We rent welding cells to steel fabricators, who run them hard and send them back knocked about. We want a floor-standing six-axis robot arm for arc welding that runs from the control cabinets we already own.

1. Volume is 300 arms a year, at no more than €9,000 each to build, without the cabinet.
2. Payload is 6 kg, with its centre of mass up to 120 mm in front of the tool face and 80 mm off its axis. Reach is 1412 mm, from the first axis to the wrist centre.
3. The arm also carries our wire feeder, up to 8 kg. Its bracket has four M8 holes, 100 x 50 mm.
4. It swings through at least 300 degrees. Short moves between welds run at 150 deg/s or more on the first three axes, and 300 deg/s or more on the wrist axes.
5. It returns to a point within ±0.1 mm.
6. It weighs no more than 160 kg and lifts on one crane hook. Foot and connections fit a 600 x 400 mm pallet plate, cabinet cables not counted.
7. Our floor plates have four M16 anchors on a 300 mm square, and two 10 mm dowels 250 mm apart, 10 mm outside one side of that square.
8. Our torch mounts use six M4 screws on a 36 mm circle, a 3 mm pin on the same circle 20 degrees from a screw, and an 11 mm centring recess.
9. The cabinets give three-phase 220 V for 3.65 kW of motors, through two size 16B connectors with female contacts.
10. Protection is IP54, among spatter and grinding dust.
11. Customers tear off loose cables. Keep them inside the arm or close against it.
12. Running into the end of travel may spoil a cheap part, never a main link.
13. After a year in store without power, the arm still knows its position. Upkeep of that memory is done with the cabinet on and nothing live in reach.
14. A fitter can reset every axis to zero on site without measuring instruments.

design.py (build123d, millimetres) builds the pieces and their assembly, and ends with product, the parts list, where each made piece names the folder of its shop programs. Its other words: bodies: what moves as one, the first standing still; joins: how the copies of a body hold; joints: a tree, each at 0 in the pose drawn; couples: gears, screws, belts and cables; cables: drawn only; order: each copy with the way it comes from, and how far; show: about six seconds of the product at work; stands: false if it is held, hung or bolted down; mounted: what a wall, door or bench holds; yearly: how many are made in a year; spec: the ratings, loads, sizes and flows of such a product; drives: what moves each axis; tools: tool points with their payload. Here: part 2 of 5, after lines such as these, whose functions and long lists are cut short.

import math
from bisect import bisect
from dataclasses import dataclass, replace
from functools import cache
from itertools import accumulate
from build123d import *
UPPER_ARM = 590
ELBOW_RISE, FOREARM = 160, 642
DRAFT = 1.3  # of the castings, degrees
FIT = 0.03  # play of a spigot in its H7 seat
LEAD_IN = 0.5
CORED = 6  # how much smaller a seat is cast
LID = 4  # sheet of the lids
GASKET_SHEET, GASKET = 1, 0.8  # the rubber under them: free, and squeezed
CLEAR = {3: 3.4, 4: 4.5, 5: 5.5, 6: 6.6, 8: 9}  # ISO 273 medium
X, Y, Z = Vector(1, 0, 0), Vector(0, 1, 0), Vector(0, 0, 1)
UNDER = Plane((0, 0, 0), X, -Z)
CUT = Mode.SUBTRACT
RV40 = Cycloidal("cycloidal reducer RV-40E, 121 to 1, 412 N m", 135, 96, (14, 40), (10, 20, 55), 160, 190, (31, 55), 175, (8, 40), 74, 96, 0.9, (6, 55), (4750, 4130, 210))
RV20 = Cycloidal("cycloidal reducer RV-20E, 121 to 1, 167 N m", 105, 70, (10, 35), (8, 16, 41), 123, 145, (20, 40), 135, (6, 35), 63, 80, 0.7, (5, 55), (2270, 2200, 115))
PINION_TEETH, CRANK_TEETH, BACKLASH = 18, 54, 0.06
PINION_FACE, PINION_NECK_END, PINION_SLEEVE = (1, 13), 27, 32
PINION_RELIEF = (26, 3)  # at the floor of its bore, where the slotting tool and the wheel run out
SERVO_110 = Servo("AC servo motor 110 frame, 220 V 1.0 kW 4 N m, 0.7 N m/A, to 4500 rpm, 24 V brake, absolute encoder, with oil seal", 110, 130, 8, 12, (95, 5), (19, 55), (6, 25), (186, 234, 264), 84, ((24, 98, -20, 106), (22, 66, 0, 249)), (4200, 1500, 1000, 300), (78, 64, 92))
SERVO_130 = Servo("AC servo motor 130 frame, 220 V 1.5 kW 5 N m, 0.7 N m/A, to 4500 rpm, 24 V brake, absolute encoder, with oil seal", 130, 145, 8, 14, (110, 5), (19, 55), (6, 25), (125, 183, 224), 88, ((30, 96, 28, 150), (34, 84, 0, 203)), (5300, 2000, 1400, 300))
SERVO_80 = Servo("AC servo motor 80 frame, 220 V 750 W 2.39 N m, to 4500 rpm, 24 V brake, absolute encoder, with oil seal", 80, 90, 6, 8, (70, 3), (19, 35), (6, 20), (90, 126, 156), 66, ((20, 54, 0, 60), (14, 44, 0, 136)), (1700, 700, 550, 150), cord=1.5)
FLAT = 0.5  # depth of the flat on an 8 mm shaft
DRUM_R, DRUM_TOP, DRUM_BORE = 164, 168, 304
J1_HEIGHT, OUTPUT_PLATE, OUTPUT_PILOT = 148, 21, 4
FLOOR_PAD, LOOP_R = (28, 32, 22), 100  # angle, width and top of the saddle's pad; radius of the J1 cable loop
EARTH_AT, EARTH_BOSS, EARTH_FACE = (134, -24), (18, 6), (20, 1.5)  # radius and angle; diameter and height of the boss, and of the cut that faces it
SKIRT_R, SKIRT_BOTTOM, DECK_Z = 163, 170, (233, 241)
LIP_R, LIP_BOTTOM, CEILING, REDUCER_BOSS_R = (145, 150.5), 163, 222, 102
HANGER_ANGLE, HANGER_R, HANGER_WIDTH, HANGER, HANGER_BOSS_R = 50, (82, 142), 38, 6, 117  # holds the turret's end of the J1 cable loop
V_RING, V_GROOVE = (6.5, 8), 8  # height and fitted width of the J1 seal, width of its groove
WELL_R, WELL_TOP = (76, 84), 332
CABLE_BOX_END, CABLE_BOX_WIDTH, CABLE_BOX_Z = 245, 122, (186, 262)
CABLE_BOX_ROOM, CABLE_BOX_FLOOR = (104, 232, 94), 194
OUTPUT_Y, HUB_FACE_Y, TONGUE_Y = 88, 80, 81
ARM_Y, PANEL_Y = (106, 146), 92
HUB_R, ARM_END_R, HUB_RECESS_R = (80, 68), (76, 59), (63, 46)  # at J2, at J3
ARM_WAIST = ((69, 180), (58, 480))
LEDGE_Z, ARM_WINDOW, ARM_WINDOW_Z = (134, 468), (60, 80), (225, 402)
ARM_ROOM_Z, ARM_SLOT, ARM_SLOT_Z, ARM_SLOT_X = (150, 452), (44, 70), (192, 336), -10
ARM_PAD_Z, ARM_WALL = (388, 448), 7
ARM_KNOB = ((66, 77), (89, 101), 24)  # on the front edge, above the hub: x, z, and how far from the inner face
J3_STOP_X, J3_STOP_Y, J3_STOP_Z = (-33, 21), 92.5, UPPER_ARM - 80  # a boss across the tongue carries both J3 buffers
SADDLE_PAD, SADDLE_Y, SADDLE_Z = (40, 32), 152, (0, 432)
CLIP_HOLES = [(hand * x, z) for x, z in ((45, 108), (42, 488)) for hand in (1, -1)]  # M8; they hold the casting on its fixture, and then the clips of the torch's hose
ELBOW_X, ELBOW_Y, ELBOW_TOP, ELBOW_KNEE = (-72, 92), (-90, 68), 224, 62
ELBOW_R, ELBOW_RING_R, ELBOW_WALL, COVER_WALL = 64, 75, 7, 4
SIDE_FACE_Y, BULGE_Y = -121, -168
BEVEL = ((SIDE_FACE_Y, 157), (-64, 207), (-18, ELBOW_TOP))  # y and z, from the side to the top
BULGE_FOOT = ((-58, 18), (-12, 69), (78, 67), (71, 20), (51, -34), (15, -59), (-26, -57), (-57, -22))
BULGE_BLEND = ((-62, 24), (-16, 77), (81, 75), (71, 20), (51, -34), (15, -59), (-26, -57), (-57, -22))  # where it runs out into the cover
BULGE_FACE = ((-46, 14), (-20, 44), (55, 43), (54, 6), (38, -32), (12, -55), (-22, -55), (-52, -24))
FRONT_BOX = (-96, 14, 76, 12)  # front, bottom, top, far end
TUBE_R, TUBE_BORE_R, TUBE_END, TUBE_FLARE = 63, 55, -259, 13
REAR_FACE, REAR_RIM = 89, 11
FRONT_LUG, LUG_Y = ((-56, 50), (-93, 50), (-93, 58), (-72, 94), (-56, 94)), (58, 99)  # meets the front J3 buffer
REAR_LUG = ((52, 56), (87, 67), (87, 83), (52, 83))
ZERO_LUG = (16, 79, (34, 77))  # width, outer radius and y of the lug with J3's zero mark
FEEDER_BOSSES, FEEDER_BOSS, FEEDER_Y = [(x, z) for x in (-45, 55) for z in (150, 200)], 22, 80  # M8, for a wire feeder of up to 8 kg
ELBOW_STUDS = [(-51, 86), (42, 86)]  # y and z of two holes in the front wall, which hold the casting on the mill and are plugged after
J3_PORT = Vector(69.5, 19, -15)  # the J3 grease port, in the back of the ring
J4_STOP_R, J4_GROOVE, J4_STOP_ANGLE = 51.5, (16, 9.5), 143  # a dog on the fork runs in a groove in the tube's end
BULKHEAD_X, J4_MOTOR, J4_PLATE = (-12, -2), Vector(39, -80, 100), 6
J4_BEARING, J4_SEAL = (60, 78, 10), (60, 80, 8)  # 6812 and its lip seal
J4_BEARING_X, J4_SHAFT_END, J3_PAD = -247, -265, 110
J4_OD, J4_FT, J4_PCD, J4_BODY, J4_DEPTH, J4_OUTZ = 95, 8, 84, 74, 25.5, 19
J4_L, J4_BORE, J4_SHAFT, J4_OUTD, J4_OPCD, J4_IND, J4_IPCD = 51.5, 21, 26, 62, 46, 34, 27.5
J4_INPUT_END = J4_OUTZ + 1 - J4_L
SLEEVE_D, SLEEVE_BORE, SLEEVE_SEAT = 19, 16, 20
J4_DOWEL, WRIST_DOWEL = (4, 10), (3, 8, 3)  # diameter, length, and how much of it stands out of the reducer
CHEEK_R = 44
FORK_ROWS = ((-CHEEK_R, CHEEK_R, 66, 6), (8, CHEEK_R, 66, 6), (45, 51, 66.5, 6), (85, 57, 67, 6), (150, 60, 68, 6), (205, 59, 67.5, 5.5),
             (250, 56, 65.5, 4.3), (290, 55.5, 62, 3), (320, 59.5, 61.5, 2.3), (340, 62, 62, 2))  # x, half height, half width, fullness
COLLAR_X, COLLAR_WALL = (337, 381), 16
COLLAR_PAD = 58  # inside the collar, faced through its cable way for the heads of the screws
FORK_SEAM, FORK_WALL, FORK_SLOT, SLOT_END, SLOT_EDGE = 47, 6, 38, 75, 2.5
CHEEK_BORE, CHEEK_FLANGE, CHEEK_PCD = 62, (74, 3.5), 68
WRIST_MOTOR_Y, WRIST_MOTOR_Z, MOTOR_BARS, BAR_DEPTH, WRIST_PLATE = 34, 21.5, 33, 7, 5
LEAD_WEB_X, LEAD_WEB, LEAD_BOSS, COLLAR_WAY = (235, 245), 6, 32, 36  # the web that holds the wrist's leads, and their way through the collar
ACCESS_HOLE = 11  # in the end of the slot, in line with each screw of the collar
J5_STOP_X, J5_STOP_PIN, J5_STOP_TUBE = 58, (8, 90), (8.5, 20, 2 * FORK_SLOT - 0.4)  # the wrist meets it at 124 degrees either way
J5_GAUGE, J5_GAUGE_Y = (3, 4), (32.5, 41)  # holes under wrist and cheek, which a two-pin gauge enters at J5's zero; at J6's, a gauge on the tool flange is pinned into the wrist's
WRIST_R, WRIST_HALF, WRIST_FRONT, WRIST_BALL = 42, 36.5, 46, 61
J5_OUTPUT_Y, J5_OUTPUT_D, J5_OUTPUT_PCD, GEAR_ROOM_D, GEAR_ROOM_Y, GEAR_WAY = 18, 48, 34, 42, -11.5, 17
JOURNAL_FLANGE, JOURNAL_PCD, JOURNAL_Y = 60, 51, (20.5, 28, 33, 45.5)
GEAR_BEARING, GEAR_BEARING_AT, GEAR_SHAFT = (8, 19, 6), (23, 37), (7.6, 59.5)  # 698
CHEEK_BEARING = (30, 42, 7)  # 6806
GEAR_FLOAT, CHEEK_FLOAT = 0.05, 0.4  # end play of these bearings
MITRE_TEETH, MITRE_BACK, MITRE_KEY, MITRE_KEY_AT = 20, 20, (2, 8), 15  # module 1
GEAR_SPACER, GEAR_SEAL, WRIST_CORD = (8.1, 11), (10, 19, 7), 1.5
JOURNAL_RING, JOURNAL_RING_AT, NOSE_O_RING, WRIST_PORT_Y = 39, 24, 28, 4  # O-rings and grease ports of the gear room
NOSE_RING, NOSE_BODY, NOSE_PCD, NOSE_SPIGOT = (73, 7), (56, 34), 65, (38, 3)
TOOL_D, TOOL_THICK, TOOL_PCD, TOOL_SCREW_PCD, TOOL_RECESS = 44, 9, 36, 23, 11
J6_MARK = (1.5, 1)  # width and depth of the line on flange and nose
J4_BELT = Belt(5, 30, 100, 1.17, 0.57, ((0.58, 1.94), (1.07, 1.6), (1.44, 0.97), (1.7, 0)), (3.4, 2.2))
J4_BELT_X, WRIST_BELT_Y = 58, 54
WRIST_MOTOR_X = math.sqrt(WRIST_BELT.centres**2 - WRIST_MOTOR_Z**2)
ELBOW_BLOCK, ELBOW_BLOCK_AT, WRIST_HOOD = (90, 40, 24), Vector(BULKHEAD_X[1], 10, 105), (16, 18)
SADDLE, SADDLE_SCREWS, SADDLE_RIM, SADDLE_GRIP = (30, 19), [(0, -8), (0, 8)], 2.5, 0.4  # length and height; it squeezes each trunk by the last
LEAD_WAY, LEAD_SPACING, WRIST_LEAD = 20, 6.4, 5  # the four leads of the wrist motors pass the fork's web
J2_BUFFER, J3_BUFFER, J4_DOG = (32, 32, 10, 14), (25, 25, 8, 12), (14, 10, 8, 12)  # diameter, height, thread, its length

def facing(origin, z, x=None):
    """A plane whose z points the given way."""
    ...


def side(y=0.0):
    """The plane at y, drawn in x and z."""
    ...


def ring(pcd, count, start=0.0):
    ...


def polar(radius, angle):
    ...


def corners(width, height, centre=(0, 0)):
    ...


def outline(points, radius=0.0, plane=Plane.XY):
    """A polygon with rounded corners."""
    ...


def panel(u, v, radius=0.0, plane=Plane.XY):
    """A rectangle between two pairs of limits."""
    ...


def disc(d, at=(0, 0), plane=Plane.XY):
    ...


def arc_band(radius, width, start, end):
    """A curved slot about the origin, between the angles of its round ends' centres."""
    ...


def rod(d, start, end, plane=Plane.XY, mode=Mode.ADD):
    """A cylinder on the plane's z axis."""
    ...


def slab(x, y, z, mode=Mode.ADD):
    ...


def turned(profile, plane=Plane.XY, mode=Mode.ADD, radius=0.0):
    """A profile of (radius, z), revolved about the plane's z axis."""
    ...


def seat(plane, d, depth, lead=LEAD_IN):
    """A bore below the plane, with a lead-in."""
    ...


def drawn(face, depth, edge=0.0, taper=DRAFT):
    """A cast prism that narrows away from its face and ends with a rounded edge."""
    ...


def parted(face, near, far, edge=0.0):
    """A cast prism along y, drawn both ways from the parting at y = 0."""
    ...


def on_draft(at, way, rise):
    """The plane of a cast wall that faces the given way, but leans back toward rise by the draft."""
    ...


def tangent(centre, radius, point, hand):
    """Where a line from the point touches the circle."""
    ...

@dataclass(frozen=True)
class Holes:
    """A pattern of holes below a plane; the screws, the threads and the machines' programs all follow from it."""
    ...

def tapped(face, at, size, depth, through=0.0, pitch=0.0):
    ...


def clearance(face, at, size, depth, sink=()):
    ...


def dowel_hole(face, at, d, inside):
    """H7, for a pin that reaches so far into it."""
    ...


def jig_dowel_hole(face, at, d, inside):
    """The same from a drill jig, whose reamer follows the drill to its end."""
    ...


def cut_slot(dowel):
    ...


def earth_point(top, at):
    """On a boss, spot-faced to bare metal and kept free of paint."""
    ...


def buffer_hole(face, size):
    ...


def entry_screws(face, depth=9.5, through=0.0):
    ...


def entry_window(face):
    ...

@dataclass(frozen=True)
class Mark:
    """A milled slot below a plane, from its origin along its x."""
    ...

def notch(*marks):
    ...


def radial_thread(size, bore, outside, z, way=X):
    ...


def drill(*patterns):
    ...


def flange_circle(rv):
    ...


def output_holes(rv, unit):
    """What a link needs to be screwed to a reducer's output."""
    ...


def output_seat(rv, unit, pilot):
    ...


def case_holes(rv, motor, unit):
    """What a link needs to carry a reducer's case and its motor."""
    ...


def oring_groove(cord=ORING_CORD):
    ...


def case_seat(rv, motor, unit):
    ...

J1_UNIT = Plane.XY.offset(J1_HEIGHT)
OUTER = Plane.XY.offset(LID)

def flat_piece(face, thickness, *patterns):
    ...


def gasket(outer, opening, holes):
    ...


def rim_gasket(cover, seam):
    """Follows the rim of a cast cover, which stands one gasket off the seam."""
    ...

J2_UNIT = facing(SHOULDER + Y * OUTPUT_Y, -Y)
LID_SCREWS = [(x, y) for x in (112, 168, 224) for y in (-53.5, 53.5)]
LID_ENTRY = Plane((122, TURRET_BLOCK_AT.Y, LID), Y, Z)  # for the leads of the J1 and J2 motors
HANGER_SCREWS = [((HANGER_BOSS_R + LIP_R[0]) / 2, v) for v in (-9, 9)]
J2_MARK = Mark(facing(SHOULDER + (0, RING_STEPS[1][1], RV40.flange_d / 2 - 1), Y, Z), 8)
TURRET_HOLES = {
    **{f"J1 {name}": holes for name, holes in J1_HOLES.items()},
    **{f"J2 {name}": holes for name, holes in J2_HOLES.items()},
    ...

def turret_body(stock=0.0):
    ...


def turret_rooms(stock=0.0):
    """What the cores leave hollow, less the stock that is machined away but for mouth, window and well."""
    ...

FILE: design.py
def make_turret():
    with BuildPart() as turret:
        add(turret_body())
        add(turret_rooms(), mode=CUT)
        slab((WELL_R[1] + 4, CABLE_BOX_END + 1), (-CABLE_BOX_WIDTH / 2 - 1, CABLE_BOX_WIDTH / 2 + 1), (CABLE_BOX_Z[1], CABLE_BOX_Z[1] + 4), CUT)  # seat of the lid
        rod(2 * LIP_R[0], LIP_BOTTOM, SKIRT_BOTTOM, mode=CUT)
        rod(2 * REDUCER_BOSS_R + 2, 0, RV40.flange[1], J1_UNIT, CUT)
        turned(corners(V_GROOVE, V_RING[1], (LIP_R[1] + V_GROOVE / 2, DRUM_TOP + V_RING[1] / 2)), mode=CUT)
        rod(RV40.flange_d + 1, 0, RV40.flange[1], J2_UNIT, CUT)
        case_seat(RV40, SERVO_110, J1_UNIT)
        case_seat(RV40, SERVO_130, J2_UNIT)
        drill(*TURRET_HOLES.values())
        notch(J2_MARK)
    return turret.part


LID_HOLES = {"rim": clearance(OUTER, LID_SCREWS, 4, LID), "entry": entry_screws(LID_ENTRY, LID, LID)}


def lid_outline():
    return panel((WELL_R[1] + 8, CABLE_BOX_END - 1), (1 - CABLE_BOX_WIDTH / 2, CABLE_BOX_WIDTH / 2 - 1), 4)


def make_cable_box_lid():
    return flat_piece(lid_outline() - entry_window(LID_ENTRY.offset(-LID)), LID, *LID_HOLES.values())


def make_cable_box_gasket():
    start, end, width = CABLE_BOX_ROOM
    return gasket(lid_outline(), panel((start, end), (-width / 2, width / 2), 8), LID_HOLES["rim"])


HANGER_HOLES = {"turret": Holes(UNDER, HANGER_SCREWS, CLEAR[6], HANGER, cone=13.5), "saddle": tapped(UNDER, [(LOOP_R + u, v) for u, v in SADDLE_SCREWS], 5, HANGER, HANGER)}


def make_loop_hanger():
    """Reaches in from the turret's skirt, over the base's stop, and carries the saddle."""
    return flat_piece(panel(HANGER_R, (-HANGER_WIDTH / 2, HANGER_WIDTH / 2), 4), HANGER, *HANGER_HOLES.values())


BRACKET_FRAME = TURRET_HOLES["bracket"].face
BRACKET_X, BRACKET_Z, BRACKET_REACH, BRACKET_SLANT, BRACKET_BEND = (-52, 16), (240, 326), 84, 24, 6
BRACKET_EYE, BRACKET_EYE_D = (44, 290), 40


def make_cable_bracket():
    """An angle on the turret's far side; the harness passes through its eye."""
    with BuildPart() as bracket:
        with BuildSketch(Plane.XZ.offset(-BRACKET_Z[1])) as angle:
            corner = BRACKET_X[1]
            Polygon((BRACKET_X[0], 0), (corner + LID, 0), (corner + LID, BRACKET_REACH), (corner, BRACKET_REACH), (corner, LID), (BRACKET_X[0], LID), align=None)
            fillet([v for v in angle.vertices() if (v.X, v.Y) == (corner, LID)], BRACKET_BEND)
            fillet([v for v in angle.vertices() if (v.X, v.Y) == (corner + LID, 0)], BRACKET_BEND + LID)
        extrude(amount=BRACKET_Z[1] - BRACKET_Z[0])
        leg = Plane((corner - 1, 0, 0), Z, -X)
        extrude(outline([(BRACKET_REACH - BRACKET_SLANT, BRACKET_Z[1]), (BRACKET_REACH, BRACKET_Z[1]), (BRACKET_REACH, BRACKET_Z[0] + BRACKET_SLANT)], plane=leg), -6, mode=CUT)
        extrude(disc(BRACKET_EYE_D, BRACKET_EYE, leg), -6, mode=CUT)
        drill(clearance(OUTER, TURRET_HOLES["bracket"].at, 6, LID))
    return bracket.part


# ================================================================ upper arm
ARM_UNITS = ((RV40, facing(Y * OUTPUT_Y, -Y)), (RV20, facing((0, OUTPUT_Y, UPPER_ARM), -Y)))
RECESS_FLOOR = OUTPUT_Y + OUTPUT_PLATE + 2
ARM_EARTH_TOP = facing((-42, RECESS_FLOOR + EARTH_BOSS[1], 0), Y, -X)
ARM_HOLES = {
    **{f"{joint} {name}": holes for joint, unit in zip(("J2", "J3"), ARM_UNITS) for name, holes in output_holes(*unit).items()},
    "saddles": tapped(facing(Y * SADDLE_Y, Y, -X), [(u, z + v) for z in SADDLE_Z for u, v in SADDLE_SCREWS], 5, 12.5),
    "earth": earth_point(ARM_EARTH_TOP, (0, 0)),
    "clips": tapped(facing(Y * ARM_Y[1], Y, -X), CLIP_HOLES, 8, 16, ARM_Y[1] - ARM_Y[0]),
    **{name: buffer_hole(on_draft((x - hand * (ARM_Y[0] - J3_STOP_Y) * math.tan(math.radians(DRAFT)), J3_STOP_Y, J3_STOP_Z), X * hand, -Y), J3_BUFFER)
       for name, x, hand in zip(("front stop", "rear stop"), J3_STOP_X, (-1, 1))},
}
ARM_MARKS = [Mark(facing((0, TONGUE_Y, 92), -Y, Z), 24), Mark(facing((0, TONGUE_Y, UPPER_ARM - 74), -Y, -Z), 24)]


def arm_outline():
    low, high = tangent((0, 0), ARM_END_R[0], ARM_WAIST[0], -1), tangent((0, UPPER_ARM), ARM_END_R[1], ARM_WAIST[1], 1)
    with BuildSketch(facing(Y * ARM_Y[0], Y, -X)) as arm:
        with BuildLine():
            for hand in (1, -1):
                Polyline(*[(hand * x, z) for x, z in (low, *ARM_WAIST, high)])
            ThreePointArc(low, (0, -ARM_END_R[0]), (-low[0], low[1]))
            ThreePointArc(high, (0, UPPER_ARM + ARM_END_R[1]), (-high[0], high[1]))
        make_face()
        fillet([v for v in arm.vertices() if any(abs(v.Y - z) < 1 for _, z in ARM_WAIST)], 500)
    face = arm.sketch.face()
    return face if face.normal_at().Y > 0 else -face


@cache
def arm_body(stock=0.0):
    inner = side(ARM_Y[0])
    with BuildPart() as body:
        add(drawn(arm_outline(), ARM_Y[1] - ARM_Y[0], 7))
        add(drawn(outline([(-68, LEDGE_Z[0]), (68, LEDGE_Z[0]), (57, LEDGE_Z[1]), (-57, LEDGE_Z[1])], plane=inner), ARM_Y[0] - PANEL_Y, taper=30))
        for z, half, hub, centre in zip(LEDGE_Z, (58, 54), HUB_R, (0, UPPER_ARM)):
            add(drawn(panel((-half, half), (z - 7, z + 7), 3, inner), ARM_Y[0] - HUB_FACE_Y, 2, 2))  # ledge
            add(drawn(panel((-20, 20), sorted((z, centre)), plane=inner), ARM_Y[0] - TONGUE_Y, 3, 3))  # tongue with the zero mark
            add(drawn(disc(2 * hub, (0, centre), inner), ARM_Y[0] - HUB_FACE_Y + stock))
        add(drawn(panel((40, 68), ARM_PAD_Z, 3, facing(Y * ARM_Y[0], Y, -X)), ARM_Y[1] - ARM_Y[0], 3))  # pad on the front edge
        add(drawn(panel(*ARM_KNOB[:2], 4, facing(Y * ARM_Y[0], Y, -X)), ARM_KNOB[2], 3))
        add(drawn(panel(J3_STOP_X, (J3_STOP_Z - 16, J3_STOP_Z + 24), 3, inner), ARM_Y[0] - TONGUE_Y, 1.5))
        for radius, centre in zip(HUB_RECESS_R, (0, UPPER_ARM)):  # recess for the screws
            add(drawn(disc(2 * radius + 2, (0, centre), side(ARM_Y[1])), ARM_Y[1] - RECESS_FLOOR, 3, 2), mode=CUT)
        for z, foot in zip(SADDLE_Z, (RECESS_FLOOR, ARM_Y[1])):
            add(drawn(outline(corners(*SADDLE_PAD), 4, facing((0, foot, z), Y)), SADDLE_Y - foot, 1))
        add(drawn(disc(EARTH_BOSS[0], plane=ARM_EARTH_TOP.offset(-EARTH_BOSS[1])), EARTH_BOSS[1]))
    return body.part


@cache
def arm_room():
    with BuildPart() as room:
        loft([panel((-half, half), (PANEL_Y + 8, ARM_Y[1] - ARM_WALL), 10, Plane.XY.offset(z)) for half, z in zip((57, 46), ARM_ROOM_Z)])
        add([drawn(face, 14, taper=0) for face in arm_windows(side(PANEL_Y + 14))])
        add([drawn(face, 14, taper=0) for face in arm_slots(facing(Y * (ARM_Y[1] - 14), Y, -X))])
    return room.part


def arm_windows(plane):
    (width, height), corner = ARM_WINDOW, 18
    barrel = [(u * (width / 2 - 4 * abs(v)), v * height / 2) for u, v in ((1, -1), (1, 0), (1, 1), (-1, 1), (-1, 0), (-1, -1))]
    return [outline([(x, z + v) for x, v in barrel], corner, plane) for z in ARM_WINDOW_Z]


def arm_slots(plane):
    """The harness goes in and out through the outer wall."""
    return [outline(corners(*ARM_SLOT, (-ARM_SLOT_X, z)), 12, plane) for z in ARM_SLOT_Z]


def make_upper_arm():
    with BuildPart() as arm:
        add(arm_body())
        add(arm_room(), mode=CUT)
        for rv, unit in ARM_UNITS:
            output_seat(rv, unit, OUTPUT_Y - HUB_FACE_Y)
        drill(*ARM_HOLES.values())
        notch(*ARM_MARKS)
    return arm.part


# ================================================================ elbow
J3_UNIT = facing(Y * OUTPUT_Y, -Y)
J4_AXIS = facing(Z * ELBOW_RISE, -X)  # z runs forward from above J3
J4_UNIT = J4_AXIS.offset(-BULKHEAD_X[1] - J4_FT)
REAR_FRAME = facing(X * (REAR_FACE + GASKET), X)
REAR_OPENING = ((-76, 72), (52, 72), (52, 210), (-16, 210), (-56, 195), (-76, 178))
REAR_OUTLINE = ((-88, 61), (65, 61), (65, 221), (-18, 221), (-62, 204), (-88, 182))
REAR_SCREWS = [(-82, 104), (-82, 166), (-38, 207), (44, 215.5), (58.5, 140), (44, 66.5), (-44, 66.5)]
J4_POSTS = [(-32, 80), (-32, 95), (-65, 150)]  # all clear of the belt
J4_POST_FACES = (((-42, -23), (74, 104)), ((-74, -56), (141, 159)))
SIDE_BOSSES, SIDE_EARS = [(-57, 145), (76, 145), (76, 80)], [(-82, 68), (-82, 22)]  # screws of the side cover
ELBOW_BLOCK_FRAME, ELBOW_BLOCK_SCREWS = facing(ELBOW_BLOCK_AT, X), [(-13, -5), (13, -5)]
ELBOW_ENTRY = facing((36, ELBOW_Y[1], ELBOW_BLOCK_AT.Z), Y)
RING_END, J3_RECESS = OUTPUT_Y - RV20.flange[1], RV20.flange_d + 3
TUBE_FACE = J4_AXIS.offset(-TUBE_END)
J3_MARK, J4_MARK = Mark(facing((0, ZERO_LUG[2][1], 2 - RV20.flange_d / 2), Y, -Z), 14), Mark(facing(TUBE_FACE.origin + Z * (TUBE_R - 3), -X, Z), 5)
J3_HOLES = case_holes(RV20, SERVO_80, J3_UNIT)
ELBOW_HOLES = {
    **{f"J3 {name}": holes for name, holes in J3_HOLES.items()},
    "J3 through": replace(J3_HOLES["case"], at=[flange_circle(RV20)[k] for k in (9, 10, 13, 14)], through=RV20.motor_at - RV20.flange[1]),  # hold the casting on the mill
    "J4": tapped(facing((BULKHEAD_X[1], 0, ELBOW_RISE), X), ring(J4_PCD, 12), 3, 10, 10),
    "studs": tapped(facing(X * ELBOW_X[0], -X), [(y, -z) for y, z in ELBOW_STUDS], 8, 12, BULKHEAD_X[1] - ELBOW_X[0]),
    "posts": tapped(facing(X * J4_MOTOR.X, X), J4_POSTS, 5, 12),
    "block": tapped(ELBOW_BLOCK_FRAME, ELBOW_BLOCK_SCREWS, 4, 10, 10),
    "rear": tapped(facing(X * REAR_FACE, X), REAR_SCREWS, 4, 7.8),
    "side": tapped(side(ELBOW_Y[0]), SIDE_BOSSES + SIDE_EARS, 4, 10),
    "J3 grease": replace(tapped(facing(J3_PORT, X), [(0, 0)], 10, 19, pitch=1), sink=(16, 6)),  # its drill breaks into the floor of the reducer's seat
    "entry": entry_screws(ELBOW_ENTRY, ELBOW_WALL, ELBOW_WALL),
    "feeder": tapped(facing(Y * FEEDER_Y, Y, -X), [(-x, z) for x, z in FEEDER_BOSSES], 8, 12),
}


def elbow_outline(inset=0.0):
    (front, back), radius = (ELBOW_X[0] + inset, ELBOW_X[1] - inset), ELBOW_R - inset
    chin, knee, top = (front, 30), (back, ELBOW_KNEE), ELBOW_TOP - inset
    a, b = tangent((0, 0), radius, chin, 1), tangent((0, 0), radius, knee, -1)
    with BuildSketch(side()) as shape:
        with BuildLine():
            Polyline(b, knee, (back, top), (front, top), chin, a)
            ThreePointArc(a, (0, -radius), b)
        make_face()
        fillet([v for v in shape.vertices() if v.Y > 20], 6)
    face = shape.sketch.face()
    return face if face.normal_at().Y < 0 else -face


def elbow_bevel(drop):
    low, ridge, high = (Vector(y, z - drop) for y, z in BEVEL)
    points = [low + (low - ridge) * 0.2, ridge, high + (high - ridge), Vector(SIDE_FACE_Y, ELBOW_TOP + 40)]
    extrude(outline([(p.X, p.Y) for p in points], plane=Plane.YZ), 120, both=True, mode=CUT)


@cache
def elbow_shell(inset=0.0):
    """The box that housing and side cover share, or the room inside it."""
    with BuildPart() as shell:
        add(parted(elbow_outline(inset), -SIDE_FACE_Y - inset, ELBOW_Y[1] - inset, 3))
        elbow_bevel(1.25 * inset)
        fillet(shell.faces(Select.LAST).filter_by(lambda face: face.normal_at().Y < -0.3 < 0.5 < face.normal_at().Z).sort_by(SortBy.AREA)[-2:].edges(), 2.5)
    return shell.part


@cache
def elbow_body(stock=0.0):
    front = -ELBOW_X[0]
    with BuildPart() as flare:
        with BuildSketch(Plane(J4_AXIS.origin, Z, -Y)):
            with BuildLine():
                foot = RadiusArc((TUBE_R - 0.01, front + TUBE_FLARE - 2), (TUBE_R + TUBE_FLARE, front - 2), -TUBE_FLARE)
                Polyline(foot @ 1, (TUBE_R + TUBE_FLARE, front - 5), (0, front - 5), (0, -TUBE_END + stock), (TUBE_R - 0.01, -TUBE_END + stock), foot @ 0)
            make_face()
        revolve(axis=Axis(J4_AXIS.origin, X))
        add(parted(panel((TUBE_END - 20, 0), (0, ELBOW_TOP - 0.3), plane=side()), 90, ELBOW_Y[1] - 3), mode=Mode.INTERSECT)
        elbow_bevel(0.3)
    with BuildPart() as body:
        add(elbow_shell())
        split(bisect_by=side(ELBOW_Y[0] - stock), keep=Keep.BOTTOM)
        add(flare.part)
        add(drawn(disc(2 * ELBOW_RING_R, plane=facing((0, 0, 0), Y)), RING_END + stock))
        add(parted(panel((FRONT_BOX[0], -50), FRONT_BOX[1:3], 3, side()), -ELBOW_Y[0] + stock, FRONT_BOX[3]))
        for lug in (FRONT_LUG, REAR_LUG):
            add(drawn(-outline(lug, 2, side(LUG_Y[0])), LUG_Y[1] - LUG_Y[0]))
        width, radius, (start, end) = ZERO_LUG
        add(drawn(-panel((-width / 2, width / 2), (-radius, 6 - ELBOW_RING_R), 2, side(start)), end - start))
        for at in FEEDER_BOSSES:
            add(drawn(-disc(FEEDER_BOSS, at, side(ELBOW_Y[1] - 3)), FEEDER_Y - ELBOW_Y[1] + 3 + stock, taper=3))
    return body.part


@cache
def elbow_room(stock=0.0):
    back = ELBOW_X[1] - ELBOW_WALL
    with BuildPart() as room:
        add(elbow_shell(ELBOW_WALL))
        extrude(panel((FRONT_BOX[0] + ELBOW_WALL, -50), (FRONT_BOX[1] + ELBOW_WALL, FRONT_BOX[2] - ELBOW_WALL), 5, side(FRONT_BOX[3] - ELBOW_WALL)), -ELBOW_Y[0] - 10)
        slab((REAR_FACE - REAR_RIM, 100), (-130, 80), (ELBOW_KNEE - 6, 240), CUT)  # rim of the rear opening
        rod(2 * ELBOW_RING_R + 10, 0, RV20.motor_at, J3_UNIT, CUT)  # round the J3 reducer
        rod(J3_PAD, 0, RV20.motor_at + stock, J3_UNIT, CUT)
        rod(J4_OD + 2, -BULKHEAD_X[1] - stock, -BULKHEAD_X[0], J4_AXIS, CUT)
        extrude(outline([(-44, 66), (80, 66), (80, 240), (-82, 240), (-82, 140), (-44, 140)], plane=facing(X * BULKHEAD_X[0], X)), BULKHEAD_X[1] - BULKHEAD_X[0], mode=CUT)
        for y, z in J4_POST_FACES:
            extrude(panel(y, z, 6, facing(X * BULKHEAD_X[0], X)), J4_MOTOR.X - BULKHEAD_X[0] + stock, mode=CUT)
        for x, z in SIDE_BOSSES:
            extrude(panel((x - 7, back + 9) if x > 0 else (ELBOW_X[0], x + 7), (z - 7, z + 7), 4, side(ELBOW_Y[0] + 15)), 60, mode=CUT)
        extrude(outline(REAR_OPENING, 10, facing(X * (REAR_FACE - REAR_RIM - 1), X)), REAR_RIM + 5)
        rod(2 * TUBE_BORE_R, -ELBOW_X[0] - 12, -J4_BEARING_X - 17, J4_AXIS)
        rod(J4_BEARING[1] - CORED, 100, -TUBE_END + stock, J4_AXIS)
        rod(J4_BODY - CORED, -5, 20, J4_AXIS)
        extrude(entry_window(ELBOW_ENTRY.offset(5)), -ELBOW_WALL - 10)
        rod(RV20.flange_d - 5, OUTPUT_Y - HUB_FACE_Y, RV20.flange[1] - stock, J3_UNIT)
        rod(RV20.body_d - CORED, 20, RV20.room, J3_UNIT)
        rod(SERVO_80.spigot[0] - CORED, 20, RV20.motor_at + 9, J3_UNIT)
    return room.part


def make_elbow_housing():
    with BuildPart() as elbow:
        add(elbow_body())
        add(elbow_room(), mode=CUT)
        split(bisect_by=facing(X * REAR_FACE, X), keep=Keep.BOTTOM)
        rod(J3_RECESS, 0, RV20.flange[1], J3_UNIT, CUT)
        case_seat(RV20, SERVO_80, J3_UNIT)
        seat(facing((BULKHEAD_X[1], 0, ELBOW_RISE), X), J4_BODY + FIT, BULKHEAD_X[1] - BULKHEAD_X[0])
        seat(TUBE_FACE, J4_SEAL[1], J4_BEARING_X - TUBE_END, 1)
        seat(J4_AXIS.offset(-J4_BEARING_X), J4_BEARING[1], J4_BEARING[2])
        extrude(TUBE_FACE * arc_band(J4_STOP_R, J4_GROOVE[0], 90 - J4_STOP_ANGLE, 90 + J4_STOP_ANGLE), -J4_GROOVE[1], mode=CUT)
        drill(*ELBOW_HOLES.values())
        notch(J3_MARK, J4_MARK)
    return elbow.part


SIDE_SEAM, SIDE_SEAT = side(ELBOW_Y[0]), 6  # cover and gasket under the screws' heads
SIDE_HOLES = {"sunk": clearance(SIDE_SEAM.offset(SIDE_SEAT), SIDE_BOSSES, 4, SIDE_SEAT, (8, 30)), "ears": clearance(SIDE_SEAM.offset(SIDE_SEAT), SIDE_EARS, 4, SIDE_SEAT)}


def bulge(inset=0.0):
    """Covers the tail of the J3 motor."""
    shrunk = lambda points: [tuple(Vector(p) * (1 - 1.1 * inset / Vector(p).length))[:2] for p in points]
    foot, face = outline(shrunk(BULGE_FOOT), 16, side(SIDE_FACE_Y + 2 + inset)), outline(shrunk(BULGE_FACE), 12, side(BULGE_Y + inset))
    flank = [outline([tuple(Vector(low) * (1 - f) + Vector(high) * f)[:2] for low, high in zip(BULGE_FOOT, BULGE_FACE)], 16 - 4 * f, side((SIDE_FACE_Y + 2) * (1 - f) + BULGE_Y * f)) for f in (0.2, 0.4, 0.7)]
    with BuildPart() as cap:
        loft([foot, face] if inset else [outline(BULGE_BLEND, 18, side(SIDE_FACE_Y + 2)), *flank, face])
        fillet(cap.faces().sort_by(Axis.Y)[0].edges(), 7 - inset)
    return cap.part


@cache
def side_cover_room():
    with BuildPart() as room:
        add([elbow_shell(COVER_WALL), bulge(COVER_WALL)])
        for x, z in SIDE_BOSSES:
            add(drawn(-panel((x - 8, ELBOW_X[1]) if x > 0 else (ELBOW_X[0], x + 8), (z - 8, z + 8), 4, side(SIDE_FACE_Y + 1)), 40), mode=CUT)
    return room.part


@cache
def side_cover_body(stock=0.0):
    seam = SIDE_SEAM.offset(GASKET - stock)
    with BuildPart() as cover:
        add([elbow_shell(), bulge()])
        for x, z in SIDE_EARS:
            add(drawn(panel((x - 7, -62), (z - 6, z + 6), 4, seam), SIDE_SEAT - GASKET + stock))
        split(bisect_by=seam, keep=Keep.TOP)
    return cover.part


def make_elbow_side_cover():
    with BuildPart() as cover:
        add(side_cover_body())
        add(side_cover_room(), mode=CUT)
        drill(*SIDE_HOLES.values())
    return cover.part


def make_elbow_side_gasket():
    return rim_gasket(make_elbow_side_cover(), SIDE_SEAM)


REAR_HOLES = clearance(OUTER, REAR_SCREWS, 4, LID)


def make_elbow_rear_cover():
    return flat_piece(outline(REAR_OUTLINE, 8), LID, REAR_HOLES)


def make_elbow_rear_gasket():
    return gasket(outline(REAR_OUTLINE, 8), outline(REAR_OPENING, 10), REAR_HOLES)


# ================================================================ fork
def fork_section(x, high, wide, fullness, slope):
    """The outline across the fork: a superellipse whose halves lean in from y = 0 by the draft."""
    edges = []
    for hand in (1, -1):
        lean = min(slope * wide, 0.6 * high)
        turns = [k * math.pi / 400 for k in range(401)]
        rise = [math.sin(t) ** (2 / fullness) if 0 < k < 400 else 0 for k, t in enumerate(turns)]
        fine = [Vector(x, hand * wide * r, (high - lean * r) * math.copysign(abs(math.cos(t)) ** (2 / fullness), math.cos(t))) for t, r in zip(turns, rise)]
        run = [0, *accumulate((b - a).length for a, b in zip(fine, fine[1:]))]
        spots = [(bisect(run, s := run[-1] * k / 12) - 1, s) for k in range(1, 12)]
        points = [fine[0], *(fine[i] + (fine[i + 1] - fine[i]) * ((s - run[i]) / (run[i + 1] - run[i])) for i, s in spots), fine[-1]]
        ways = [Vector(0, way * hand * wide, -lean).normalized() * (run[-1] / 12) for way in (1, -1)]
        edges.append(Edge.make_spline(points, ways, parameters=list(range(13)), scale=False))
    return Wire(edges)


def even_rows(rows, count=36):
    """Rows at even steps, on curves through the given ones that never overshoot them."""
    steps = [math.hypot(b[0] - a[0], max(abs(b[1] - a[1]), abs(b[2] - a[2]))) for a, b in zip(rows, rows[1:])]
    rates = [[(v - u) / h for u, v in zip(a, b)] for a, b, h in zip(rows, rows[1:], steps)]
    slopes = [rates[0], *([2 * p * q / (p + q) if p * q > 0 else 0 for p, q in zip(a, b)] for a, b in zip(rates, rates[1:])), rates[-1]]
    out = []
    for i in range(count):
        s, k = i * sum(steps) / (count - 1), 0
        while k < len(steps) - 1 and s > steps[k]:
            s, k = s - steps[k], k + 1
        t, h = s / steps[k], steps[k]
        out.append([(1 + 2 * t) * (1 - t) ** 2 * a + t * (1 - t) ** 2 * h * p + t * t * (3 - 2 * t) * b + t * t * (t - 1) * h * q for a, b, p, q in zip(rows[k], rows[k + 1], slopes[k], slopes[k + 1])])
    return out


@cache
def fork_skin(wall=0.0):
    """The forearm's flowing body, round about J5 at the front; with a wall, the room inside it."""
    (_, radius, wide, fullness), *rest = [(x, high - wall, wide - wall, n) for x, high, wide, n in FORK_ROWS]
    nose = [(-radius * math.sqrt(1 - f * f), radius * f, wide * (1 - 1.3 * (1 - f) ** 4), fullness) for f in (0.12, 0.2, 0.3, 0.4, 0.5, 0.6, 0.7, 0.8, 0.87, 0.93, 0.97, 0.99, 1)]
    rows = even_rows(nose + rest)
    near = [(rows[max(k - 1, 0)], rows[min(k + 1, len(rows) - 1)]) for k in range(len(rows))]
    steep = [min(math.hypot(1, (b[1] - a[1]) / (b[0] - a[0])), 4) for a, b in near]
    return Solid.make_loft([fork_section(*row, math.tan(math.radians(1.5)) * s) for row, s in zip(rows, steep)])


COLLAR = facing((0, 0, 0), X)
COVER_SCREWS = [(x, hand * z) for x, z in ((58, 38), (196, 46), (304, 27)) for hand in (1, -1)]  # sunk and painted
CHEEK_SCREWS = ring(CHEEK_PCD, 8)
COVER_TIP = [CHEEK_SCREWS[3], CHEEK_SCREWS[5]]  # two of the cheek's screws hold the cover's tip too
HANDS = {"J5": -1, "J6": 1}  # the side on which each belt runs; the far side is the near one turned about the forearm's axis


def handed(hand):
    return Rot(0 if hand < 0 else 180, 0, 0)


def cheek(y, hand):
    return Plane(handed(hand) * side(-y).location)


BAR_SCREWS = [(WRIST_MOTOR_X + u * MOTOR_BARS, WRIST_MOTOR_Z + v) for u in (-1, 1) for v in (-12, 12)]
J4_SCREWS, J4_DOWEL_AT = ring(J4_OPCD, 8, 22.5), [(-J4_OPCD / 2, 0)]
COLLAR_FACE = COLLAR.offset(COLLAR_X[1])
FORK_MARK = Mark(facing(COLLAR_FACE.origin + Z * (TUBE_R - 3), X, Z), 5)
FORK_DOWEL = dowel_hole(COLLAR.offset(FOREARM + J4_SHAFT_END), J4_DOWEL_AT, J4_DOWEL[0], J4_DOWEL[1] / 2)

FORK_HOLES = {
    "shaft": clearance(facing(X * (COLLAR_X[1] - COLLAR_WALL), -X), J4_SCREWS, 6, COLLAR_WALL),
    "cables": Holes(COLLAR_FACE, [(0, 0)], COLLAR_WAY, COLLAR_WALL),
    "grommet": Holes(COLLAR.offset(LEAD_WEB_X[1]), [(0, 0)], LEAD_WAY, LEAD_WEB_X[1] - LEAD_WEB_X[0]),
    "access": Holes(facing(X * SLOT_END, -X), J4_SCREWS, ACCESS_HOLE, FORK_WALL),
    "J4 dog": tapped(COLLAR_FACE, [(0, -J4_STOP_R)], J4_DOG[2], J4_DOG[3] + 2, COLLAR_WALL + 1),
    "J5 stop": Holes(cheek(FORK_SEAM, 1), [(J5_STOP_X, 0)], J5_STOP_PIN[0], 2 * FORK_SEAM, reamed=True),
    "gauge": Holes(facing((0, J5_GAUGE_Y[1], -CHEEK_R + 1), -Z), [(0, 0)], *J5_GAUGE, blind=True),
    **{f"{joint} cheek": tapped(cheek(FORK_SEAM - CHEEK_FLANGE[1], hand), CHEEK_SCREWS, 3, 5.5, 5.5) for joint, hand in HANDS.items()},
    **{f"{joint} cover": tapped(cheek(FORK_SEAM, hand), COVER_SCREWS, 4, 11) for joint, hand in HANDS.items()},
    **{f"{joint} plate": tapped(cheek(WRIST_MOTOR_Y, hand), BAR_SCREWS, 4, BAR_DEPTH, BAR_DEPTH) for joint, hand in HANDS.items()},
}


@cache
def fork_room(stock=0.0):
    with BuildPart() as room:
        add(fork_skin(FORK_WALL))
        rod(2 * TUBE_R - 18, COLLAR_X[0], COLLAR_X[1] - COLLAR_WALL, COLLAR)
        if stock:
            rod(COLLAR_PAD, -COLLAR_WALL - stock, 0, COLLAR_FACE, CUT)
        slab((-60, SLOT_END + FORK_WALL), (-80, 80), (-80, 80), CUT)
        slab(LEAD_WEB_X, (-LEAD_WEB / 2, LEAD_WEB / 2), (-80, 80), CUT)
        rod(LEAD_BOSS, *LEAD_WEB_X, COLLAR, CUT)
        for hand in HANDS.values():
            extrude(panel((COLLAR_X[0] - 16, COLLAR_X[0] + 8), (-80, 80), plane=cheek(FORK_SEAM - 9, hand)), 40, mode=CUT)  # rear rim
            for u in (-1, 1):  # bars for the motor plate
                x = WRIST_MOTOR_X + u * MOTOR_BARS
                extrude(panel((x - 6, x + 6), (-70, 70), plane=cheek(WRIST_MOTOR_Y, hand)), -BAR_DEPTH, mode=CUT)
                if stock:
                    extrude(panel((x - 6, x + 6), (-42, 42), plane=cheek(WRIST_MOTOR_Y, hand)), stock, mode=CUT)
            for x, z in COVER_SCREWS[2:]:
                extrude(panel((x - 7, x + 7), sorted((z - math.copysign(7, z), math.copysign(80, z))), 5, cheek(FORK_SEAM - 16, hand)), 40, mode=CUT)
    return room.part


def fork_slot():
    return Solid.extrude(panel((-70, SLOT_END), (-FORK_SLOT, FORK_SLOT), 3, Plane.XY.offset(-70)), Z * 140)


@cache
def fork_body(stock=0.0):
    with BuildPart() as body:
        add(fork_skin())
        add(fork_slot(), mode=CUT)
        fillet(body.edges(Select.NEW), SLOT_EDGE)
        for hand in HANDS.values():  # the covers take these places
            extrude(panel((-60, COLLAR_X[0] + 1), (-80, 80), plane=cheek(FORK_SEAM + stock, hand)), 40, mode=CUT)
        rod(2 * TUBE_R, COLLAR_X[0], COLLAR_X[1] + stock, COLLAR)
    return body.part


def make_fork():
    with BuildPart() as fork:
        add(fork_body())
        add(fork_room(), mode=CUT)
        for hand in HANDS.values():
            rod(CHEEK_FLANGE[0] + 0.4, -CHEEK_FLANGE[1], 0, cheek(FORK_SEAM, hand), CUT)
            seat(cheek(FORK_SEAM - CHEEK_FLANGE[1], hand), CHEEK_BORE + FIT, 10, 0.3)
        seat(COLLAR_FACE, J4_BEARING[0] + FIT, COLLAR_X[1] - FOREARM - J4_SHAFT_END)
        drill(*FORK_HOLES.values())
        cut_slot(FORK_DOWEL)
        notch(FORK_MARK)
    return fork.part


COVER_SEAM, COVER_SEAT = side(-FORK_SEAM), 6
COVER_HOLES = {"rim": clearance(COVER_SEAM.offset(COVER_SEAT), COVER_SCREWS, 4, COVER_SEAT, (8, 20)), "tip": clearance(COVER_SEAM.offset(COVER_SEAT + 2), COVER_TIP, 3, COVER_SEAT + 2, (6, 20))}


@cache
def fork_cover_room():
    with BuildPart() as room:
        add(fork_skin(COVER_WALL - 0.5))
        add(drawn(-panel((COLLAR_X[0] - 12, 400), (-80, 80), plane=side(-80)), 60, taper=2), mode=CUT)
        for at, d in [(p, 15) for p in COVER_SCREWS] + [(p, 12) for p in COVER_TIP]:
            out = Vector(at).normalized() if at in COVER_TIP else Vector(0, math.copysign(1, at[1]))
            with BuildSketch(side(-72)):
                with Locations(Vector(at) + out * 10):
                    SlotCenterToCenter(20, d, rotation=math.degrees(math.atan2(out.Y, out.X)))
            extrude(amount=-40, taper=2, mode=CUT)
    return room.part


@cache
def fork_cover_body(stock=0.0):
    with BuildPart() as cover:
        add(fork_skin())
        split(bisect_by=COVER_SEAM.offset(GASKET - stock), keep=Keep.TOP)
        split(bisect_by=Plane((COLLAR_X[0] - 0.4, -FORK_SEAM, 0), Z, X.rotate(Axis.Z, -DRAFT)), keep=Keep.BOTTOM)
    return cover.part


def make_fork_cover():
    with BuildPart() as cover:
        add(fork_cover_body())
        add(fork_cover_room(), mode=CUT)
        drill(*COVER_HOLES.values())
    return cover.part


def make_fork_gasket():
    return rim_gasket(make_fork_cover(), COVER_SEAM)


# ================================================================ wrist
J5_UNIT = side(-J5_OUTPUT_Y)  # z runs from the reducer's output face toward the near cheek
CROSS_AXIS = facing((0, 0, 0), Y, -X)  # from the apex of the mitre gears toward the far cheek
J6_AXIS = facing((0, 0, 0), -X)
NOSE_SEAT = J6_AXIS.offset(WRIST_FRONT)
J5_SCREWS, NOSE_SCREWS = ring(J5_OUTPUT_PCD, 8, 22.5), ring(NOSE_PCD, 8, 22.5)
J5_DOWEL_AT = [(J5_OUTPUT_PCD / 2, 0)]
WRIST_HOLES = {
    "J5": clearance(CROSS_AXIS.offset(GEAR_ROOM_Y - 3.2), J5_SCREWS, 3, 4, (6, 3.2)),
    "journal": tapped(CROSS_AXIS.offset(JOURNAL_Y[1]), ring(JOURNAL_PCD, 4, 45), 3, 7),
    "nose": tapped(NOSE_SEAT, NOSE_SCREWS, 3, 7),
    "dowel": dowel_hole(J5_UNIT, J5_DOWEL_AT, *WRIST_DOWEL[::2]),
    "gauge": Holes(facing((0, J5_GAUGE_Y[0], -WRIST_R), -Z), [(0, 0)], *J5_GAUGE, blind=True),
    # The gear room holds 25 cm3 of grease; a nipple M6 takes the place of one plug, and the spent grease leaves by the other.
    **{f"grease {name}": tapped(facing(Y * WRIST_PORT_Y + way * WRIST_R, way), [(0, 0)], 6, 11, WRIST_R - GEAR_ROOM_D / 2 + 1) for name, way in (("inlet", X), ("outlet", -Z))},
}


def wrist_outline(plane=Plane.XY):
    corner = (-WRIST_FRONT, WRIST_HALF)
    x, z = tangent((0, 0), WRIST_R, corner, -1)
    with BuildSketch() as shape:
        with BuildLine():
            Polyline((x, z), corner, (corner[0], -corner[1]), (x, -z))
            ThreePointArc((x, -z), (WRIST_R, 0), (x, z))
        make_face()
    return plane * shape.sketch.face()


def make_wrist_body():
    with BuildPart() as wrist:
        extrude(wrist_outline(side()), WRIST_HALF, both=True)
        Sphere(WRIST_BALL, rotation=(0, 90, 0), mode=Mode.INTERSECT)  # rounds the front corners
        rod(CHEEK_BORE + 2, 2, WRIST_HALF, J5_UNIT, CUT)  # the J5 reducer reaches in here
        seat(J5_UNIT.offset(2), J5_OUTPUT_D + FIT, 2, 0.3)
        rod(JOURNAL_FLANGE + 1, JOURNAL_Y[1], WRIST_HALF, CROSS_AXIS, CUT)
        seat(CROSS_AXIS.offset(JOURNAL_Y[1]), GEAR_ROOM_D + FIT, JOURNAL_Y[1] - GEAR_ROOM_Y)
        seat(NOSE_SEAT, NOSE_SPIGOT[0] + FIT, NOSE_SPIGOT[1], 0.3)
        seat(NOSE_SEAT.offset(-NOSE_SPIGOT[1]), GEAR_BEARING[1], WRIST_FRONT - NOSE_SPIGOT[1] - GEAR_BEARING_AT[0] + GEAR_FLOAT)
        rod(GEAR_WAY, 15, WRIST_FRONT, J6_AXIS, CUT)
        drill(*WRIST_HOLES.values())
    return wrist.part


def bevelled(points, corners_at, size=LEAD_IN):
    """A turned profile with chamfers at the numbered corners."""
    out = []
    for k, p in enumerate(points):
        near = [Vector(p) + (Vector(q) - Vector(p)).normalized() * size for q in (points[k - 1], points[(k + 1) % len(points)])]
        out += [(round(v.X, 3), round(v.Y, 3)) for v in near] if k in corners_at else [p]
    return out


CIRCLIP_GROOVE = (20, 1.1)  # DIN 472, 19 x 1
WRIST_GROOVE = oring_groove(WRIST_CORD)
JOURNAL_GROOVE = (GEAR_ROOM_D - 2 * WRIST_GROOVE[1], (JOURNAL_RING_AT - WRIST_GROOVE[0] / 2, JOURNAL_RING_AT + WRIST_GROOVE[0] / 2))
JOURNAL_HOLES = clearance(Plane.XY.offset(JOURNAL_Y[2]), ring(JOURNAL_PCD, 4, 45), 3, JOURNAL_Y[2] - JOURNAL_Y[1])
BEARINGS_END = GEAR_BEARING_AT[1] + GEAR_BEARING[2]
CHEEK_BEARING_AT = FORK_SLOT
JOURNAL = bevelled([(GEAR_BEARING[1] / 2, JOURNAL_Y[0]), (GEAR_ROOM_D / 2, JOURNAL_Y[0]), (GEAR_ROOM_D / 2, JOURNAL_Y[1]), (JOURNAL_FLANGE / 2, JOURNAL_Y[1]), (JOURNAL_FLANGE / 2, JOURNAL_Y[2]),
                            (16.5, JOURNAL_Y[2]), (16.5, CHEEK_BEARING_AT), (CHEEK_BEARING[0] / 2, CHEEK_BEARING_AT), (CHEEK_BEARING[0] / 2, JOURNAL_Y[3]), (8, JOURNAL_Y[3]),
                            (8, BEARINGS_END), (GEAR_BEARING[1] / 2, BEARINGS_END)], (0, 1, 4, 8), 0.4)


def make_wrist_journal():
    """Carries the wrist in the far cheek, and the cross shaft inside it."""
    with BuildPart() as journal:
        turned(JOURNAL)
        rod(CIRCLIP_GROOVE[0], GEAR_BEARING_AT[0] - CIRCLIP_GROOVE[1], GEAR_BEARING_AT[0], mode=CUT)
        floor, span = JOURNAL_GROOVE
        turned([(floor / 2, span[0]), (GEAR_ROOM_D, span[0]), (GEAR_ROOM_D, span[1]), (floor / 2, span[1])], mode=CUT)
        drill(JOURNAL_HOLES)
    return journal.part


CHEEK_SEAT, CARRIER_SHOULDER = FORK_SEAM - CHEEK_FLANGE[1], CHEEK_BEARING_AT + CHEEK_BEARING[2] + CHEEK_FLOAT
CARRIER_HOLES = clearance(Plane.XY.offset(FORK_SEAM), CHEEK_SCREWS, 3, CHEEK_FLANGE[1])
CARRIER = bevelled([(CHEEK_BEARING[1] / 2, FORK_SLOT), (CHEEK_BORE / 2, FORK_SLOT), (CHEEK_BORE / 2, CHEEK_SEAT), (CHEEK_FLANGE[0] / 2, CHEEK_SEAT), (CHEEK_FLANGE[0] / 2, FORK_SEAM),
                    (19.5, FORK_SEAM), (19.5, CARRIER_SHOULDER), (CHEEK_BEARING[1] / 2, CARRIER_SHOULDER)], (0, 1), 0.4)


def make_bearing_carrier():
    with BuildPart() as carrier:
        turned(CARRIER)
        drill(CARRIER_HOLES)
    return carrier.part


COLLAR_AT = (GEAR_BEARING_AT[0] + GEAR_BEARING[2], GEAR_BEARING_AT[1])
SHAFT_FLAT = (FORK_SEAM - 1, GEAR_SHAFT[1])
GEAR_SHAFT_PROFILE = bevelled([(0, GEAR_SHAFT[0]), (4, GEAR_SHAFT[0]), (4, COLLAR_AT[0]), (GEAR_SEAL[0] / 2, COLLAR_AT[0]), (GEAR_SEAL[0] / 2, COLLAR_AT[1]), (4, COLLAR_AT[1]), (4, GEAR_SHAFT[1]), (0, GEAR_SHAFT[1])], (1, 6))


KEY_HUB_DEPTH, KEY_SHAFT_DEPTH = {6: 2.8, 5: 2.3, 2: 1}, {6: 3.5, 5: 3, 2: 1.2}  # DIN 6885
MITRE_KEYWAY = Plane((GEAR_BEARING[0] / 2 - KEY_SHAFT_DEPTH[MITRE_KEY[0]], 0, MITRE_KEY_AT), Z, X)


def flat(span):
    slab((4 - FLAT, 5), (-5, 5), span, CUT)


def make_gear_shaft():
    """Both mitre gears sit on such a shaft; z runs from their apex."""
    with BuildPart() as shaft:
        turned(GEAR_SHAFT_PROFILE)
        flat(SHAFT_FLAT)
        add(MITRE_KEYWAY.location * make_parallel_key(*MITRE_KEY), mode=CUT)
    return shaft.part


SPACER = [(GEAR_SPACER[0] / 2, MITRE_BACK), (GEAR_SPACER[1] / 2, MITRE_BACK), (GEAR_SPACER[1] / 2, GEAR_BEARING_AT[0]), (GEAR_SPACER[0] / 2, GEAR_BEARING_AT[0])]


def make_gear_spacer():
    """Takes a mitre gear's thrust to the bearing; it is faced to the measured mounting distance, for 0.05 to 0.1 of backlash."""
    with BuildPart() as spacer:
        turned(SPACER)
    return spacer.part


TOOL_FACE = Plane.XY.offset(TOOL_THICK)
TOOL_PILOT = 3
TOOL_PROFILE = bevelled([(0, -TOOL_PILOT), (TOOL_RECESS / 2, -TOOL_PILOT), (TOOL_RECESS / 2, 0), (TOOL_D / 2, 0), (TOOL_D / 2, TOOL_THICK), (TOOL_RECESS / 2, TOOL_THICK), (TOOL_RECESS / 2, TOOL_THICK - 4), (0, TOOL_THICK - 4)], (1, 3, 4, 5))
TOOL_HOLES = {
    "screws": clearance(TOOL_FACE.offset(-4.4), ring(TOOL_SCREW_PCD, 6), 4, TOOL_THICK - 4.4, (8, 4.4)),
    "tool": tapped(TOOL_FACE, ring(TOOL_PCD, 6, 30), 4, TOOL_THICK, TOOL_THICK),
    "pin": Holes(TOOL_FACE, ring(TOOL_PCD, 1, 110), 3, TOOL_THICK, reamed=True),  # 3 H7
}
TOOL_DOWEL = dowel_hole(UNDER, [polar(TOOL_SCREW_PCD / 2, 30)], *WRIST_DOWEL[::2])
TOOL_MARK = Mark(TOOL_FACE.shift_origin((TOOL_D / 2 - 2, 0, TOOL_THICK)), 3, J6_MARK)


def make_tool_flange():
    with BuildPart() as flange:
        turned(TOOL_PROFILE)
        drill(*TOOL_HOLES.values())
        cut_slot(TOOL_DOWEL)
        notch(TOOL_MARK)
    return flange.part


# ================================================================ drive pieces
def spur_outline(module, teeth, start=0.0):
    """Involute teeth of 20 degrees, the first at the angle start."""
    pitch, pressure = module * teeth / 2, math.radians(20)
    base, root, tip = pitch * math.cos(pressure), pitch - 1.25 * module, pitch + module
    involute = lambda r: math.tan(a := math.acos(min(base / r, 1))) - a
    half = lambda r: (math.pi * module / 2 - BACKLASH) / (2 * pitch) + involute(pitch) - involute(r)
    radii = (root, (max(base, root) + pitch) / 2, tip)
    edges = []
    for k in range(teeth):
        at = lambda r, hand, k=k: Vector(r, 0).rotate(Axis.Z, start + 360 * k / teeth + hand * math.degrees(half(r)))
        edges += [Edge.make_three_point_arc(*(at(r, -1) for r in radii)), Edge.make_line(at(tip, -1), at(tip, 1)),
                  Edge.make_three_point_arc(*(at(r, 1) for r in radii[::-1])), Edge.make_line(at(root, 1), at(root, -1, k + 1))]
    return Face(Wire(edges))


def pinion_profile(rv, motor):
    """The blank, from the toothed end to the mouth of the sleeve."""
    tip, neck = rv.module * (PINION_TEETH / 2 + 1), rv.module * (PINION_TEETH / 2 - 1.5)
    floor, mouth = rv.motor_at - motor.shaft[1], rv.motor_at - motor.spigot[1] - 4
    return [(tip, PINION_FACE[0]), (tip, PINION_FACE[1]), (neck, PINION_FACE[1]), (neck, PINION_NECK_END), (tip, PINION_NECK_END), (PINION_SLEEVE / 2, floor - 4), (PINION_SLEEVE / 2, mouth)], floor, mouth


def keyway_span(rv, motor):
    return rv.motor_at - motor.shaft[1] + PINION_RELIEF[1], rv.motor_at - motor.spigot[1] - 4


def input_pinion(rv, motor):
    outside, floor, mouth = pinion_profile(rv, motor)
    hole, bore, key = CLEAR[rv.end_screw[0]] / 2, motor.shaft[0] / 2 + FIT / 2, motor.key[0]
    with BuildPart() as pinion:
        turned([(hole, PINION_FACE[1]), *outside[2:], (bore + LEAD_IN, mouth), (bore, mouth - LEAD_IN), (bore, floor), (hole, floor)])
        extrude(Plane.XY.offset(PINION_FACE[0]) * spur_outline(rv.module, PINION_TEETH), PINION_FACE[1] - PINION_FACE[0])
        rod(2 * hole, 0, floor, mode=CUT)
        rod(PINION_RELIEF[0], floor, floor + PINION_RELIEF[1], mode=CUT)
        slab((0, motor.shaft[0] / 2 + KEY_HUB_DEPTH[key]), (-key / 2, key / 2), keyway_span(rv, motor), CUT)
    return pinion.part


def make_large_pinion():
    return input_pinion(RV40, SERVO_130)


def make_small_pinion():
    return input_pinion(RV20, SERVO_80)


J4_OUTPUT = J4_UNIT.offset(J4_OUTZ)
J4_LENGTH = J4_OUTPUT.origin.X - J4_SHAFT_END
J4_SHOULDER = J4_OUTPUT.origin.X - J4_BEARING_X - J4_BEARING[2]
J4_FLANGE, J4_WAIST, J4_PILOT, J4_WAY, J4_NECK = (68, 9), 36, 3, 22, (17, 26)  # the leads twist freely in its way; the neck stops the sleeve
J4_SHAFT_OUTSIDE = bevelled([(J4_OUTD / 2, -J4_PILOT), (J4_FLANGE[0] / 2, -J4_PILOT), (J4_FLANGE[0] / 2, J4_FLANGE[1]), (J4_WAIST / 2, J4_FLANGE[1]), (J4_WAIST / 2, J4_SHOULDER - 5),
                             (32, J4_SHOULDER - 5), (32, J4_SHOULDER), (J4_BEARING[0] / 2, J4_SHOULDER), (J4_BEARING[0] / 2, J4_LENGTH), (J4_WAY / 2, J4_LENGTH)], (1, 8), 1)[1:]
J4_SHAFT_INSIDE = [(J4_WAY / 2, J4_NECK[1] + 1), (J4_NECK[0] / 2, J4_NECK[1]), (J4_NECK[0] / 2, SLEEVE_SEAT), (SLEEVE_D / 2, SLEEVE_SEAT), (SLEEVE_D / 2, 2), (J4_SHAFT / 2 + 1, 2), (J4_SHAFT / 2 + 1, 0), (J4_OUTD / 2 + FIT / 2, 0),
                   (J4_OUTD / 2 + FIT / 2, LEAD_IN - J4_PILOT), (J4_OUTD / 2 + LEAD_IN, -J4_PILOT)]
J4_SHAFT_SECTION = J4_SHAFT_OUTSIDE + J4_SHAFT_INSIDE
J4_SHAFT_HOLES = {"reducer": clearance(Plane.XY.offset(J4_FLANGE[1]), J4_SCREWS, 4, J4_FLANGE[1]),
                  "dowel": jig_dowel_hole(Plane.XY.offset(J4_LENGTH), J4_DOWEL_AT, J4_DOWEL[0], J4_DOWEL[1] / 2),
                  "sleeve": radial_thread(4, SLEEVE_D / 2, J4_WAIST / 2, SLEEVE_SEAT - 4),
                  "fork": tapped(Plane.XY.offset(J4_LENGTH), J4_SCREWS, 6, 16, J4_LENGTH - J4_SHOULDER + 5)}  # a hex key reaches the reducer's screws through these
J4_OUTPUT_DOWEL = dowel_hole(UNDER, J4_DOWEL_AT, J4_DOWEL[0], J4_DOWEL[1] / 2)


def make_j4_shaft():
    with BuildPart() as shaft:
        turned(J4_SHAFT_SECTION)
        drill(*J4_SHAFT_HOLES.values())
        cut_slot(J4_OUTPUT_DOWEL)
    return shaft.part


J4_PULLEY_FRAME = facing(J4_UNIT.offset(J4_INPUT_END).origin, X, Vector(0, J4_MOTOR.Y, J4_MOTOR.Z - ELBOW_RISE))  # its x points at the motor
J4_TEETH_AT = tuple(J4_BELT_X - J4_PULLEY_FRAME.origin.X + u for u in (-6, 6))
J4_PULLEY_WEB = 8
J4_PULLEY = [(J4_IND / 2 + FIT / 2, -4), (20.5, -4), (20.5, J4_TEETH_AT[0]), (round(J4_BELT.radius - J4_BELT.land, 2), J4_TEETH_AT[0]), (round(J4_BELT.radius - J4_BELT.land, 2), J4_TEETH_AT[1]),
             (17.5, J4_TEETH_AT[1]), (17.5, J4_PULLEY_WEB), (J4_BORE / 2, J4_PULLEY_WEB), (J4_BORE / 2, 0), (J4_IND / 2 + FIT / 2, 0)]
J4_PULLEY_HOLES = clearance(Plane.XY.offset(J4_PULLEY_WEB), ring(J4_IPCD, 6), 3, J4_PULLEY_WEB)
SLEEVE_SPAN = (J4_OUTPUT.origin.X - J4_BELT_X - 6, SLEEVE_SEAT)


def pulley_grooves(belt, span):
    (width, depth), rim = belt.groove, belt.radius - belt.land
    with BuildSketch(Plane.XY.offset(span[0])) as grooves:
        with PolarLocations(rim - depth + width / 2 + 0.75, belt.teeth, 90 - 180 / belt.teeth):
            SlotCenterToCenter(1.5, width)
    extrude(grooves.sketch, span[1] - span[0], mode=CUT)


def make_j4_pulley():
    with BuildPart() as pulley:
        turned(J4_PULLEY)
        pulley_grooves(J4_BELT, J4_TEETH_AT)
        drill(J4_PULLEY_HOLES)
    return pulley.part


SLEEVE = bevelled([(SLEEVE_BORE / 2, SLEEVE_SPAN[0]), (SLEEVE_D / 2 + 0.04, SLEEVE_SPAN[0]), (SLEEVE_D / 2 + 0.04, SLEEVE_SPAN[1]), (SLEEVE_BORE / 2, SLEEVE_SPAN[1])], (0, 2, 3), 0.4)


def make_cable_sleeve():
    """Keeps the wrist's leads off the spinning bore of the J4 reducer."""
    with BuildPart() as sleeve:
        turned(SLEEVE)
    return sleeve.part


def motor_plate(shape, motor, thickness, slots, size, way, holes):
    """A plate about the motor's axis; its slots tighten the belt."""
    with BuildSketch() as plate:
        add(shape)
        Circle(motor.spigot[0] / 2 + 0.15, mode=CUT)
        with Locations(*slots):
            SlotCenterToCenter(3, CLEAR[size], rotation=way, mode=CUT)
    return flat_piece(plate.sketch, thickness, holes)


J4_MOTOR_FRAME = facing(J4_MOTOR, X)
J4_SLOTS = [(y - J4_MOTOR.Y, z - J4_MOTOR.Z) for y, z in J4_POSTS]
